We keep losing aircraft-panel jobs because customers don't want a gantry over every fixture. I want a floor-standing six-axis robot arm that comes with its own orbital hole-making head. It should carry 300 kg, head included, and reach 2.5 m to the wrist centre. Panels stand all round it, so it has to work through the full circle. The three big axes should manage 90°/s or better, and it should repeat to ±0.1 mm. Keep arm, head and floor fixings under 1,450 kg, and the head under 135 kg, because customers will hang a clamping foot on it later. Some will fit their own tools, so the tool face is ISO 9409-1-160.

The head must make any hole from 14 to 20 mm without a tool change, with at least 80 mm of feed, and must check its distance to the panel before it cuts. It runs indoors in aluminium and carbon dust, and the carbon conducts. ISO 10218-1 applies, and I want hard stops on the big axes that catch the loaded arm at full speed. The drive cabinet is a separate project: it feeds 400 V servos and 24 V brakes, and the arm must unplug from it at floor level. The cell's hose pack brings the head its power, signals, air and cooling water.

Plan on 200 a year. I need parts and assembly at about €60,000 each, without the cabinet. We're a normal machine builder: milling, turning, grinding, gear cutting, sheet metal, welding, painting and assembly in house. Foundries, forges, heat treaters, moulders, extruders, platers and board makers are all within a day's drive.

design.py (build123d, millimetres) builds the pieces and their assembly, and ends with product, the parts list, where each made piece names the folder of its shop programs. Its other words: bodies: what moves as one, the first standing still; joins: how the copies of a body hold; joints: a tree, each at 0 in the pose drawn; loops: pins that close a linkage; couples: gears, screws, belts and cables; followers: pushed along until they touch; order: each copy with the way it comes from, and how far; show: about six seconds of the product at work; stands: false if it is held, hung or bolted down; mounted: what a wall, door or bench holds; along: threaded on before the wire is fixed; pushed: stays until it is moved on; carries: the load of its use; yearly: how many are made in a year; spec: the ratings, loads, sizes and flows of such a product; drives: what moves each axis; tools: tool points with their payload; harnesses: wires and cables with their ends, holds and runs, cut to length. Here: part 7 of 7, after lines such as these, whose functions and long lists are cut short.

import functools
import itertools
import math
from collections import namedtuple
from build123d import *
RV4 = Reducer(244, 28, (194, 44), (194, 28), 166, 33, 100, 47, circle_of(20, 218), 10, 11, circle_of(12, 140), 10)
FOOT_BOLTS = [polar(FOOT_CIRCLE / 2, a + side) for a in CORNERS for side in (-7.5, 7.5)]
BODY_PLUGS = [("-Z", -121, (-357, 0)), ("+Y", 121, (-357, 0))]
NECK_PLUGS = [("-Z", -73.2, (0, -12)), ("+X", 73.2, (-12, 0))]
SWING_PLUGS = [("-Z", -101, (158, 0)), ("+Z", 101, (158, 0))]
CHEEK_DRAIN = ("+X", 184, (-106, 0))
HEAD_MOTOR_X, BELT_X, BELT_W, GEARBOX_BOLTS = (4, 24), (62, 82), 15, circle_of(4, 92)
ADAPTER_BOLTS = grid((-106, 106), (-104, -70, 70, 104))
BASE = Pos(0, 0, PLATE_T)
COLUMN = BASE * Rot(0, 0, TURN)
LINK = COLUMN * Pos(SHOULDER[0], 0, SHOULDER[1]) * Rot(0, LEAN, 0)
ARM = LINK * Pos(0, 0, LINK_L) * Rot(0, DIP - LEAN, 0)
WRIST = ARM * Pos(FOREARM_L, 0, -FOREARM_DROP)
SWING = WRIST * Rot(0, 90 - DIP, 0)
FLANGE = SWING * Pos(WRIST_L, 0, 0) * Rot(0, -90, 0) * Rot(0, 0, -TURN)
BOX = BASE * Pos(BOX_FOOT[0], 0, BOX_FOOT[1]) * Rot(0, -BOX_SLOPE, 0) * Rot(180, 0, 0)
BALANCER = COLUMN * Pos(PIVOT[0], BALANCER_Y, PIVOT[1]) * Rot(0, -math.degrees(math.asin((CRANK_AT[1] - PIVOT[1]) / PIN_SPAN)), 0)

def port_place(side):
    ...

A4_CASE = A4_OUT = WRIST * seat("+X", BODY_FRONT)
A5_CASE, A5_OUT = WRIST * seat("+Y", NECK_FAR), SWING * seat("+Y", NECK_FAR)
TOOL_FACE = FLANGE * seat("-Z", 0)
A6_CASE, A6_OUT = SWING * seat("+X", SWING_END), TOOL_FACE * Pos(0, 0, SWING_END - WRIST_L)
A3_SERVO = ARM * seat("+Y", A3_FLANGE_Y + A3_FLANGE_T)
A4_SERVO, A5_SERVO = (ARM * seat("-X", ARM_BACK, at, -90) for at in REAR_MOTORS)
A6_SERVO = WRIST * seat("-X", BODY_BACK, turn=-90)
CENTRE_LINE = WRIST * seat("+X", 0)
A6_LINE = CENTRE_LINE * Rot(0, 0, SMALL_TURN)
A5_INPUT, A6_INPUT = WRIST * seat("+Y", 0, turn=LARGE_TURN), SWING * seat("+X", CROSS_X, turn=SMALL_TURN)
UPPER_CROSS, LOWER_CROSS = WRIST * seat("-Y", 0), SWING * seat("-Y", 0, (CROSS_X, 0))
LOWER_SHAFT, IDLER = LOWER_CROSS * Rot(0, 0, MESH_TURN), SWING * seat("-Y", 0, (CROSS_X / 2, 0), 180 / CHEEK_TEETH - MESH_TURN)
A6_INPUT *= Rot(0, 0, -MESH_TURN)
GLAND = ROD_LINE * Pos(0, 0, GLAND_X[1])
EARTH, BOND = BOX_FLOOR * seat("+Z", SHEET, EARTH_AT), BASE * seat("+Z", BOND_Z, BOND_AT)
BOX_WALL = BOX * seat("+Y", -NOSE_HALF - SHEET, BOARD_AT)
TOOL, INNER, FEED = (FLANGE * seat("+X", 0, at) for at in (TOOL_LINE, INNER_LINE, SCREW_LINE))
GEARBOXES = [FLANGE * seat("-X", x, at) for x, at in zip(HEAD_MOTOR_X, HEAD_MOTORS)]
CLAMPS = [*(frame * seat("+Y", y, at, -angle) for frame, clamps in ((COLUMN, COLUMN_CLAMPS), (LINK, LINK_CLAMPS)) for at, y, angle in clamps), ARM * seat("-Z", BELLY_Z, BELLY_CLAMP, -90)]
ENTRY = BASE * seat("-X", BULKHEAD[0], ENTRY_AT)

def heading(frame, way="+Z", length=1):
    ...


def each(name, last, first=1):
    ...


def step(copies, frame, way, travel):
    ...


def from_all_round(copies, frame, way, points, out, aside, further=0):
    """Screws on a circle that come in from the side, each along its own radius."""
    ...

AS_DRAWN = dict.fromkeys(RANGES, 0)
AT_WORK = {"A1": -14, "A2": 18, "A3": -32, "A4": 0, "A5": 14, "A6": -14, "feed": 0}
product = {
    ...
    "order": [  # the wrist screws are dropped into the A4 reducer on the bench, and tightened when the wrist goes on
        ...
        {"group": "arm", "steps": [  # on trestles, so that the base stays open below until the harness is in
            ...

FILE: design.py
            {"group": "A3 drive", "steps": [
                {"put": ["A3 motor-1", "Elbow stator-1", "Elbow brake-1", "Elbow resolver-1", "Elbow rotor-1"]},
                step(["A3 input gear-1"], A3_SERVO, "-Z", 50),
                step(["Long draw bolt-1"], A3_SERVO, "-Z", 192),
            ]},
            step(["@A3 drive"], A3_SERVO, "+Z", 330),
            step(each("Main motor screw", 12, 9), A3_SERVO, "+Z", 32),
            step(["Dowel-1"], ARM, "+X", 16),
            {"group": "wrist", "steps": [
                {"put": ["Wrist neck-1"]},
                {"group": "quill", "steps": [
                    {"put": ["Quill-1"]},
                    step(["Drive tube-1"], WRIST, "+X", 320),
                    step(["Bearing 6006 inner-1", "Bearing 6006 outer-1"], WRIST, "-X", 150),
                    step(["Bearing 6006 inner-2", "Bearing 6006 outer-2"], WRIST, "+X", 40),
                    step(["Needle bearing-1"], WRIST, "+X", 20),
                    step(["Mitre spacer-1"], WRIST, "+X", 40),
                    step(["Large shim pack-1"], WRIST, "+X", 30),  # each shim pack is chosen beforehand, from the measured housing and the gear's mounting distance
                ]},
                step(["@quill"], WRIST, "-X", 210),
                {"put": ["Large mitre gear-1"], "path": [heading(WRIST, "+X", 35), heading(WRIST, "+Y", 110)]},
                {"group": "inner shaft", "steps": [
                    {"put": ["Inner shaft-1"]},
                    step(["Coupling sleeve-1"], WRIST, "-X", 25),
                    step(["Thrust washer-1"], WRIST, "+X", 360),
                ]},
                step(["@inner shaft"], WRIST, "-X", 360),
                {"put": ["Needle thrust bearing-1"], "path": [heading(WRIST, "+X", 25), heading(WRIST, "+Y", 100)]},
                {"put": ["Key 5x10-1"], "path": [heading(A6_LINE, "+X", 4), heading(WRIST, "+X", 25), heading(WRIST, "+Y", 100)]},
                {"put": ["Small mitre gear-1"], "path": [heading(WRIST, "+X", 25), heading(WRIST, "+Y", 100)]},
                {"group": "A4 gear", "steps": [
                    step(["A4 reducer case-1", "A4 main bearing-1", "A4 main bearing-2", "A4 output seal-1", "A4 reducer carrier-1", "A4 cycloid disc-1", "A4 cycloid disc-2", *each("A4 crankshaft", 3), "A4 input gear-1"], A4_CASE, "-Z", 200),
                    step(["Key 5x10-2"], CENTRE_LINE, "+X", 8),
                    step(["A4 wheel-1"], WRIST, "-X", 30),  # under the press, with the input gear's far end on a mandrel
                    step(each("Wrist screw", 20), A4_CASE, "+Z", 192),
                ]},
                step(["@A4 gear"], WRIST, "-X", 200),
                *from_all_round(each("Neck screw", 12), WRIST, "+X", RV4.out_bolts, 32, 150),
                {"group": "wrist body", "steps": [  # it stands on its rear face under the press
                    {"put": ["Wrist body-1"]},
                    step(each("Pinion needle bearing", 2), WRIST, "+X", 70),
                    {"group": "A5 wheel", "steps": [
                        {"put": ["A5 wheel-1"]},
                        step(["Bearing 61908 inner-1", "Bearing 61908 outer-1"], WRIST, "-X", 20),
                    ]},
                    step(["@A5 wheel"], WRIST, "+X", 120),  # the ram bears on the outer ring, through the wheel's holes
                ]},
                step(["@wrist body"], WRIST, "-X", 160),  # the drive tube is turned until the wheel slides onto its spline
                step(each("A4 case screw", 4), A4_CASE, "+Z", 32),
                step(["Sleeve seal-1"], WRIST, "-X", 30),
                step(["Gauge cartridge-2"], WRIST, "+X", 25),
                {"group": "A4 pinion", "steps": [
                    {"put": ["A4 pinion shaft-1"]},
                    step(["Pinion seal-1"], WRIST, "-X", 115),
                    step(["Bearing 6203 inner-1", "Bearing 6203 outer-1"], WRIST, "-X", 110),
                ]},
                step(["@A4 pinion"], WRIST, "-X", 120),
                {"group": "A5 pinion", "steps": [
                    {"put": ["A5 pinion shaft-1"]},
                    step(["Pinion seal-2"], WRIST, "-X", 115),
                    step(["Bearing 6203 inner-2", "Bearing 6203 outer-2"], WRIST, "-X", 110),
                ]},
                step(["@A5 pinion"], WRIST, "-X", 120),
                step(["Bearing keeper-1", "Bearing keeper-2"], WRIST, "-X", 10),
                step(["Keeper screw-1", "Keeper screw-2"], WRIST, "-X", 14),
                *[step([copy], WRIST, plug[0], 12) for copy, plug in zip(each("Small plug", 4, 3) + each("Flush plug", 3, 2), BODY_PLUGS + NECK_PLUGS)],
                step(["A6 motor-1", "Wrist stator-1", "Wrist brake-1", "Wrist resolver-1", "Wrist rotor-1"], A6_SERVO, "+Z", 160),
                step(each("Wrist motor screw", 4), A6_SERVO, "+Z", 27),
                {"group": "upper cross shaft", "steps": [
                    {"put": ["Cartridge-1"]},
                    step(["Cross shaft-1"], UPPER_CROSS, "+Z", 80),
                    step(["Bearing 6002 inner-1", "Bearing 6002 outer-1"], UPPER_CROSS, "-Z", 40),
                    step(["Bearing 6002 inner-2", "Bearing 6002 outer-2"], UPPER_CROSS, "+Z", 40),
                    step(["Small shim pack-1"], UPPER_CROSS, "-Z", 20),
                    step(["Gear spacer-1"], UPPER_CROSS, "+Z", 25),
                    step(["Key 5x10-3"], UPPER_CROSS, "+X", 8),
                    step(["Key 5x10-4"], UPPER_CROSS, "+X", 8),
                    step(["Small mitre gear-2"], UPPER_CROSS, "-Z", 20),
                ]},
                step(["@upper cross shaft"], UPPER_CROSS, "+Z", 90),
                step(each("Cartridge screw", 4), UPPER_CROSS, "+Z", 14),
                {"group": "A5 gear", "steps": [
                    step(["A5 reducer case-1", "A5 main bearing-1", "A5 main bearing-2", "A5 output seal-1", "A5 reducer carrier-1", "A5 cycloid disc-1", "A5 cycloid disc-2", *each("A5 crankshaft", 3), "A5 input gear-1"], A5_CASE, "+Z", 10),
                    step(["Large shim pack-2"], WRIST, "-Y", 25),
                    step(["Large mitre gear-2"], WRIST, "-Y", 25),
                ]},
                step(["@A5 gear"], WRIST, "+Y", 60),
                step(each("A5 case screw", 16), A5_CASE, "+Z", 32),
                step(["Swing housing-1"], SWING, "+Y", 260),
                step(["A5 pressure ring-1"], SWING, "+Y", 20),
                step(each("Swing screw", 18), SWING, "+Y", 32),
                step(["Drum cap-1"], SWING, "+Y", 20),
                step(each("Drum cap screw", 4), SWING, "+Y", 18),
                {"group": "lower cross shaft", "steps": [
                    {"put": ["Cartridge-2"]},
                    step(["Cartridge O-ring-1"], LOWER_CROSS, "+Z", 8),
                    step(["Cross shaft-2"], LOWER_CROSS, "+Z", 80),
                    step(["Bearing 6002 inner-3", "Bearing 6002 outer-3"], LOWER_CROSS, "-Z", 40),
                    step(["Bearing 6002 inner-4", "Bearing 6002 outer-4"], LOWER_CROSS, "+Z", 40),
                    step(["Small shim pack-2"], LOWER_CROSS, "-Z", 20),
                    step(["Gear spacer-2"], LOWER_CROSS, "+Z", 25),
                    step(["Key 5x10-5"], LOWER_SHAFT, "+X", 8),
                    step(["Key 5x10-6"], LOWER_SHAFT, "+X", 8),
                    step(["Small mitre gear-3"], LOWER_CROSS, "-Z", 20),
                ]},
                step(["@lower cross shaft"], LOWER_CROSS, "+Z", 90),
                step(each("Cartridge screw", 8, 5), LOWER_CROSS, "+Z", 14),
                {"group": "A6 gear", "steps": [
                    step(["A6 reducer case-1", "A6 main bearing-1", "A6 main bearing-2", "A6 output seal-1", "A6 reducer carrier-1", "A6 cycloid disc-1", "A6 cycloid disc-2", *each("A6 crankshaft", 3), "A6 input gear-1"], A6_CASE, "+Z", 10),
                    step(["Small shim pack-3"], SWING, "-X", 20),
                    {"put": ["Key 5x10-7"], "path": [heading(A6_INPUT, "+X", 4), heading(SWING, "-X", 20)]},
                    step(["Small mitre gear-4"], SWING, "-X", 20),
                ]},
                step(["@A6 gear"], SWING, "+X", 60),
                step(each("A6 screw", 12), A6_CASE, "+Z", 22),
                step(["A6 end cap-1"], TOOL_FACE, "+Z", 12),
                {"group": "tool flange", "steps": [
                    {"put": ["Tool flange-1"]},
                    step(["Flange dowel-1"], FLANGE, "-Z", 20),
                ]},
                step(["@tool flange"], TOOL_FACE, "+Z", 20),
                step(each("A6 screw", 24, 13), TOOL_FACE, "+Z", 22),
                {"group": "gear housing", "steps": [  # on the press's table, warmed to 100 C
                    {"put": ["Gear housing-1"]},
                    step(["Bearing 61816 inner-1", "Bearing 61816 outer-1"], SWING, "+Y", 30),
                    step(["Idler pin-1"], SWING, "-Y", 50),
                ]},
                step(["@gear housing"], SWING, "-Y", 60),  # a sleeve bears on the inner ring, through the seal's empty bore
                step(each("Gear housing screw", 4), SWING, "-Y", 22),
                step(["Seal race-1"], WRIST, "-Y", 60),
                step(["Cheek seal-1"], SWING, "-Y", 40),  # a stepped drift sets its depth
                step(["Cheek gear-1", "Cheek gear-2"], SWING, "-Y", 30),
                step(each("End washer", 2), SWING, "-Y", 10),
                step(each("Cheek gear screw", 2), SWING, "-Y", 18),
                {"group": "idler", "steps": [
                    {"put": ["Idler gear-1"]},
                    step(["Bearing 6202 inner-1", "Bearing 6202 outer-1"], SWING, "-Y", 40),
                ]},
                step(["@idler"], SWING, "-Y", 30),
                step(["Idler spacer-1"], SWING, "-Y", 10),
                step(["Gear cover-1"], SWING, "-Y", 20),
                step(each("Gear cover screw", 6), SWING, "-Y", 18),
                step(["Oil plug-1"], SWING, "-Y", 15),
                *[step([copy], SWING, plug[0], 12) for copy, plug in zip(each("Flush plug", 6, 4), (*SWING_PLUGS, CHEEK_DRAIN))],
                step(each("Gauge cartridge", 4, 3), SWING, "+Y", 25),
            ]},
            step(["@wrist"], WRIST, "+X", 260),
            {"group": "A4 shaft", "steps": [
                {"put": ["Connecting shaft-1"]},
                step(["Coupling sleeve-2"], WRIST, "-X", 25),
                step(["Coupling sleeve-3"], WRIST, "+X", 25),
                step(["Shaft spring-1"], WRIST, "-X", 25),
            ]},
            step(["@A4 shaft"], WRIST, "-X", 720),
            step(["A4 motor-1", "Wrist stator-2", "Wrist brake-2", "Wrist resolver-2", "Wrist rotor-2"], A4_SERVO, "+Z", 160),
            step(each("Wrist motor screw", 8, 5), A4_SERVO, "+Z", 27),
            {"group": "A5 shaft", "steps": [
                {"put": ["Connecting shaft-2"]},
                step(["Coupling sleeve-4"], WRIST, "-X", 25),
                step(["Coupling sleeve-5"], WRIST, "+X", 25),
                step(["Shaft spring-2"], WRIST, "-X", 25),
            ]},
            step(["@A5 shaft"], WRIST, "-X", 720),
            step(["A5 motor-1", "Wrist stator-3", "Wrist brake-3", "Wrist resolver-3", "Wrist rotor-3"], A5_SERVO, "+Z", 160),
            step(each("Wrist motor screw", 12, 9), A5_SERVO, "+Z", 27),
            {"group": "counterbalance", "steps": [
                {"put": ["Manifold-1"]},
                step(["Cylinder tube-1"], BALANCER, "-X", 30),
                step(["Cylinder eye-1"], BALANCER, "-X", 20),
                step(["Eye bearing inner-1", "Eye bearing outer-1"], BALANCER, "-Y", 55),
                step(["Eye spacer-1"], BALANCER, "+Y", 15),
                step(["Breather-1"], BALANCER, "-Z", 8),
                {"group": "piston", "steps": [
                    {"put": ["Piston rod-1"]},
                    step(["Piston-1"], BALANCER, "-X", 40),
                    step(["Piston seal-1"], BALANCER, "-X", 30),
                ]},
                step(["@piston"], BALANCER, "+X", 380),
                {"group": "gland", "steps": [
                    {"put": ["Gland-1"]},
                    step(["Back-up ring-1"], BALANCER, "-X", 15),
                    step(["Gland O-ring-1"], BALANCER, "-X", 15),
                    step(["Rod seal-1"], BALANCER, "-X", 35),
                    step(["Rod wiper-1"], BALANCER, "+X", 12),
                ]},
                step(["@gland"], BALANCER, "+X", 130),
                step(each("Gland screw", 6), GLAND, "+Z", 22),
                step(["Rod boot-1"], BALANCER, "+X", 90),
                step(["Rod eye-1"], BALANCER, "+X", 30),
                step(["Eye bearing inner-2", "Eye bearing outer-2"], BALANCER, "-Y", 55),
                step(["Accumulator-1"], BALANCER * port_place(1), "+Z", 16),
                step(["Accumulator-2"], BALANCER * port_place(-1), "+Z", 16),
                step(["Bursting disc-1"], BALANCER, "+Z", 16),
                step(["Fill coupling-1"], BALANCER, "-Z", 16),
                step(["Pressure gauge-1"], BALANCER, "+Y", 12),
            ]},
            {"put": ["@counterbalance"], "path": [heading(BALANCER, "-Y", 9.5), heading(BALANCER, "-X", 130), heading(BALANCER, "-Y", 200)]},
            step(["Pivot pin-1"], BALANCER, "-Y", 120),
            step(["Lock screw-1"], COLUMN, "+Z", 52),
            step(["Crank pin-1"], LINK, "-Y", 160),  # chilled in dry ice, it slides through the eye's bearing
            step(each("Crank pin screw", 3), LINK, "-Y", 18),
            step(["Eye cap-1"], BALANCER, "-Y", 10),
            *[step([f"Branch clamp seat-{k}"], clamp, "+Z", 20) for k, clamp in enumerate(CLAMPS, 1)],
            step(["Bond washer-1"], BOND, "+Z", 10),
            step(["Bond screw-1"], BOND, "+Z", 14),
            *[{"put": [jaw], "path": [heading(COLUMN, way, 7), heading(COLUMN, "+Z", 300)]} for jaw, way in zip(each("Centre clamp", 2), ("+X", "-X"))],
            step(each("Centre clamp washer", 4), COLUMN, "+Z", 300),
            step(each("Centre clamp screw", 4), COLUMN, "+Z", 32),
            step(["Entry frame-1", "Entry insert-1"], ENTRY, "+Z", 110),
            step(each("Entry screw", 4), ENTRY, "+Z", 42),
            *[step([f"Branch clamp cap-{k}"], clamp, "+Z", 20) for k, clamp in enumerate(CLAMPS, 1)],
            *[step(each("Clamp screw", 2 * k, 2 * k - 1), clamp, "+Z", 57) for k, clamp in enumerate(CLAMPS, 1)],
            step(["Cable tray-1"], BASE, "-Z", 20),
            step(each("Tray screw", 8), BASE, "-Z", 14),
            {"group": "connection box", "steps": [
                {"put": ["Connection box-1"]},
                step(each("Clinch nut M4", 8), BOX, "+Z", 5),
                step(each("Clinch nut M3", 4), BOX, "+Z", 5),
                {"put": ["Box back-1"], "path": [heading(BASE, "-Z", 10), heading(BASE, "+X", 100)]},
                step(["Box floor-1"], BASE, "-Z", 20),
                step(["Back gasket-1"], BASE, "+X", 80),
                step(["Earth stud-1"], EARTH, "-Z", 22),
                {"put": ["Earth washer-1"], "path": [heading(BASE, "+Z", 40), heading(BASE, "+X", 150)]},
                {"put": ["Earth nut-1"], "path": [heading(BASE, "+Z", 40), heading(BASE, "+X", 150)]},
                step(each("Board standoff", 4), BOX_WALL, "-Z", 12),
                {"put": ["Resolver board-1"], "path": [heading(BOX_WALL, "+Z", 200), heading(BOX, "-Z", 160)]},
                {"put": each("Board screw", 4), "path": [heading(BOX_WALL, "+Z", 200), heading(BOX, "-Z", 160)]},
                step(["Motor socket-1"], BOX, "-Z", 20),
                step(each("Motor socket screw", 4), BOX, "-Z", 12),
                step(["Data socket-1"], BOX, "-Z", 20),
                step(each("Data socket screw", 4), BOX, "-Z", 10),
            ]},
            step(["@connection box"], BASE, "-X", 120),
            step(["Box screw-1", "Box screw-2"], BASE, "+Y", 14),
            step(["Box screw-3", "Box screw-4"], BASE, "-Y", 14),
            {"put": ["Earth nut-2"], "path": [heading(BASE, "+Z", 90), heading(BASE, "-Y", 120), heading(BASE, "-X", 250)]},
            {"group": "arm cover", "steps": [
                {"put": ["Arm cover-1"]},
                step(["Power grommet-1"], ARM, "+Y", 12),
                step(["Signal grommet-1"], ARM, "+Y", 12),
            ]},
            step(["@arm cover"], ARM, "+Y", 40),
            step(each("Arm cover screw", 6), ARM, "+Y", 14),
            step(["Lid gasket-1"], BOX, "-Z", 20),
            step(["Box lid-1"], BOX, "-Z", 20),
            step(each("Lid screw", 4), BOX, "-Z", 12),
        ]},
        step(["@arm"], BASE, "+Z", 60),
        *from_all_round(each("Foundation washer", 8), BASE, "+Z", FOOT_BOLTS, 20, 200),
        *from_all_round(each("Safety washer", 8), BASE, "+Z", FOOT_BOLTS, 20, 200),
        *from_all_round(each("Foundation bolt", 8), BASE, "+Z", FOOT_BOLTS, 60, 200),
        step(["Motor plug-1"], BOX, "-Z", 20),
        step(["Data plug-1"], BOX, "-Z", 20),
        step(["Adapter-1"], FLANGE, "-Z", 30),
        step(each("Adapter screw", 11), FLANGE, "-Z", 22),
        {"group": "head", "steps": [
            {"put": ["Head housing-1"]},
            {"group": "sleeves", "steps": [
                {"put": ["Outer sleeve-1"]},
                step(["Inner sleeve-1"], FLANGE, "+X", 210),
                step(["Bearing 71820 inner-1", "Bearing 71820 outer-1"], FLANGE, "-X", 40),
                step(["Bearing 71820 inner-2", "Bearing 71820 outer-2"], FLANGE, "+X", 60),
            ]},
            step(["@sleeves"], FLANGE, "+X", 210),
            step(["Bearing K15013 inner-1", "Bearing K15013 outer-1"], FLANGE, "-X", 100),
            step(["Bearing K15013 inner-2", "Bearing K15013 outer-2"], FLANGE, "+X", 60),
            step(["Bearing cap-1"], FLANGE, "+X", 50),
            step(each("Bearing cap screw", 6), TOOL, "+Z", 14),
            step(["Clamp ring-1"], FLANGE, "+X", 50),
            step(each("Clamp ring screw", 6), TOOL, "+Z", 22),
            step(["Spindle nose-1"], FLANGE, "+X", 30),
            step(["Nose pin-1"], INNER, "-Y", 26),
            step(["Outer preload nut-1"], FLANGE, "-X", 90),
            step(["Inner preload nut-1"], FLANGE, "-X", 70),
            step(["Spindle-1", "Spindle shaft-1"], FLANGE, "+X", 190),
            step(each("Spindle screw", 6), TOOL, "+Z", 18),
            step(["Cutter-1"], FLANGE, "+X", 40),
            step(["Timing belt-1"], FLANGE, "-X", 70),
            {"group": "belt drive", "steps": [
                {"put": ["Belt cover-1"]},
                {"group": "hub", "steps": [
                    {"put": ["Bearing hub-1"]},
                    step(["Hollow shaft-1"], FLANGE, "-X", 70),
                    step(["Bearing 61810 inner-1", "Bearing 61810 outer-1"], FLANGE, "-X", 150),
                    step(["Bearing 61810 inner-2", "Bearing 61810 outer-2"], FLANGE, "+X", 40),
                    step(["Key 5x14-1"], TOOL, "+X", 8),
                ]},
                step(["@hub"], FLANGE, "-X", 50),
                step(each("Hub screw", 4), TOOL, "-Z", 22),
                {"group": "pinned pulley", "steps": [
                    {"put": ["Offset pulley-1"]},
                    step(["Drive pin-1"], FLANGE, "+X", 40),
                ]},
                step(["@pinned pulley"], FLANGE, "+X", 30),
                step(["Motor spacer-1"], FLANGE, "-X", 20),
                step(["Planetary gearbox-1", "Gearbox adapter-1", "Head servo-1", "Gearbox output-1"], FLANGE, "-X", 60),
                step(each("Nut plate", 2), FLANGE, "+X", 40),
                *from_all_round(each("Long gearbox screw", 4), GEARBOXES[0], "+Z", GEARBOX_BOLTS, 52, 25, 260),
                step(["Small pulley-1"], FLANGE, "+X", 40),
                step(["Planetary gearbox-2", "Gearbox adapter-2", "Head servo-2", "Gearbox output-2"], FLANGE, "-X", 60),
                *from_all_round(each("Gearbox screw", 4), GEARBOXES[1], "+Z", GEARBOX_BOLTS, 42, 25, 260),
                step(["Small pulley-2"], FLANGE, "+X", 40),
                step(["Timing belt-2"], FLANGE, "+X", 40),
                step(["Pulley cap-1"], FLANGE, "+X", 25),
            ]},
            step(["@belt drive"], FLANGE, "-X", 80),
            step(each("Belt cover screw", 11), FLANGE, "-X", 27),
            {"put": ["Window cover-1"], "path": [heading(FLANGE, "+X", 5), heading(FLANGE, "-Y", 120)]},
            step(each("Window screw", 5), FLANGE, "+X", 12),
            step(["Encoder-1", "Encoder hub-1"], FLANGE, "-X", 270),
            step(each("Encoder screw", 4), TOOL, "-Z", 32),
            step(["Ring mount-1"], FLANGE, "-X", 200),
            step(["Slip ring-1", "Slip ring rotor-1"], FLANGE, "-X", 170),
            step(each("Slip ring screw", 3), TOOL, "-Z", 47),
            step(["Tie post-1"], TOOL, "-Z", 140),
            step(["P-clip-1", "P-clip-2"], FLANGE, "+Y", 20),
            step(["Clip screw-1", "Clip screw-2"], FLANGE, "+Y", 12),
            {"group": "sensor slide", "steps": [
                {"put": ["Side cylinder-1", "Side piston-1"]},
                step(["Cylinder bracket-1"], FLANGE, "-X", 35),
                step(["Cylinder screw-1"], FLANGE, "+Z", 42),
                step(["Sensor bracket-1"], FLANGE, "+X", 20),
                step(["Yoke screw-1", "Yoke screw-2"], FLANGE, "+X", 18),
                step(["Laser sensor-1"], FLANGE, "+Z", 20),
                step(["Sensor screw-1", "Sensor screw-2"], FLANGE, "+Z", 22),
            ]},
            {"put": ["@sensor slide"], "path": [heading(FLANGE, "+X", 6), heading(FLANGE, "-Y", 120)]},
            step(["Bracket screw-1", "Bracket screw-2"], FLANGE, "+X", 22),
            step(["Rail-1", "Rail-2", *each("Carriage", 4)], FLANGE, "+Z", 60),
            step(each("Carriage screw", 4), FLANGE, "+Z", 22),
            step(each("Carriage screw", 8, 5), FLANGE, "+Z", 22),
            step(each("Carriage screw", 12, 9), FLANGE, "+Z", 22),
            step(each("Carriage screw", 16, 13), FLANGE, "+Z", 22),
            step(["Ball screw-1", "Ball nut-1"], FLANGE, "-X", 200),
            step(each("Nut screw", 4), FLANGE, "-X", 22),
            {"group": "screw support", "steps": [
                {"put": ["Screw support-1"]},
                step(["Bearing 6000 inner-1", "Bearing 6000 outer-1"], FLANGE, "+X", 40),
            ]},
            step(["@screw support"], FLANGE, "+X", 220),
            step(["Thrust plate-1"], FLANGE, "-X", 60),
            step(["Bearing 7001 inner-1", "Bearing 7001 outer-1"], FLANGE, "-X", 50),
            step(["Bearing 7001 inner-2", "Bearing 7001 outer-2"], FLANGE, "-X", 50),
            step(["Lock nut-1"], FLANGE, "-X", 35),
            step(["Coupling housing-1"], FLANGE, "-X", 35),
            step(["Angle gearbox-1", "Feed adapter-1", "Feed servo-1", "Feed output-1"], FLANGE, "-X", 35),
            step(each("Feed gearbox screw", 4), FLANGE, "+X", 63),
            step(["Feed clamp screw-1"], FLANGE, "-Z", 45),
            step(["Flush plug-7"], FLANGE, "-Z", 12),

            step(["Deck-1"], FLANGE, "+Z", 60),
            step(each("Thrust plate screw", 3), FLANGE, "-X", 27),
            step(each("Dowel", 3, 2), FLANGE, "+Z", 16),
            step(each("Rail screw", 20), FLANGE, "+Z", 27),
            step(["Deck plug-1"], FLANGE, "+Z", 12),
            step(["Support screw-1", "Support screw-2"], FLANGE, "+Z", 22),
            step(["End strip-1"], FLANGE, "+X", 20),
            step(each("End strip screw", 3), FLANGE, "+X", 12),
            step(["Socket hanger-1"], FLANGE, "-Z", 30),
            step(["Hanger screw-1", "Hanger screw-2"], FLANGE, "-Z", 18),
            step(each("Water coupling", 2), FLANGE, "-X", 12),
            {"put": ["Head socket-1"], "path": [heading(FLANGE, "-X", 14), heading(FLANGE, "+Y", 80)]},
            {"put": ["Socket nut-1"], "path": [heading(FLANGE, "+X", 14), heading(FLANGE, "-Z", 20), heading(FLANGE, "+Y", 80)]},
            step(["Deck cover-1"], FLANGE, "+Z", 20),
            step(each("Deck cover screw", 9), FLANGE, "+Z", 12),
        ]},
        step(["@head"], FLANGE, "-Z", 40),
        *from_all_round(each("Deck screw", 8), FLANGE, "+Z", ADAPTER_BOLTS, 30, 200),
    ],
    "show": [
        {"move": {"A1": -45, "A2": -20, "A3": -25, "A4": 60, "A5": -25, "A6": -70}, "seconds": 1.5},
        {"move": AT_WORK | {"sensor slide": 50}, "seconds": 1.5},
        {"move": AT_WORK | {"sensor slide": 0, "offset": 120, "orbit": 0, "spindle": 720}, "seconds": 0.5},
        {"move": AT_WORK | {"feed": 80, "offset": 120, "orbit": 720, "spindle": 4320}, "seconds": 1.7, "steady": True},
        {"move": AT_WORK | {"offset": 0, "orbit": 720}, "seconds": 1.7},
        {"move": AS_DRAWN, "seconds": 1},
    ],
    "stands": False,
    "mounted": each("Foundation plate", 4),  # each by three resin anchors, which belong to the floor
    "carries": [{"on": ["Tool flange-1"], "newtons": 2943}],
    "spec": {"grams": 1290000, "mates": [["Tool flange-1", "PCD 160"]], "loads": [{"in": "Cylinder tube-1", "bar": 310}]},  # arm 1120 kg, head 120 kg, plates an estimated 50 kg
}
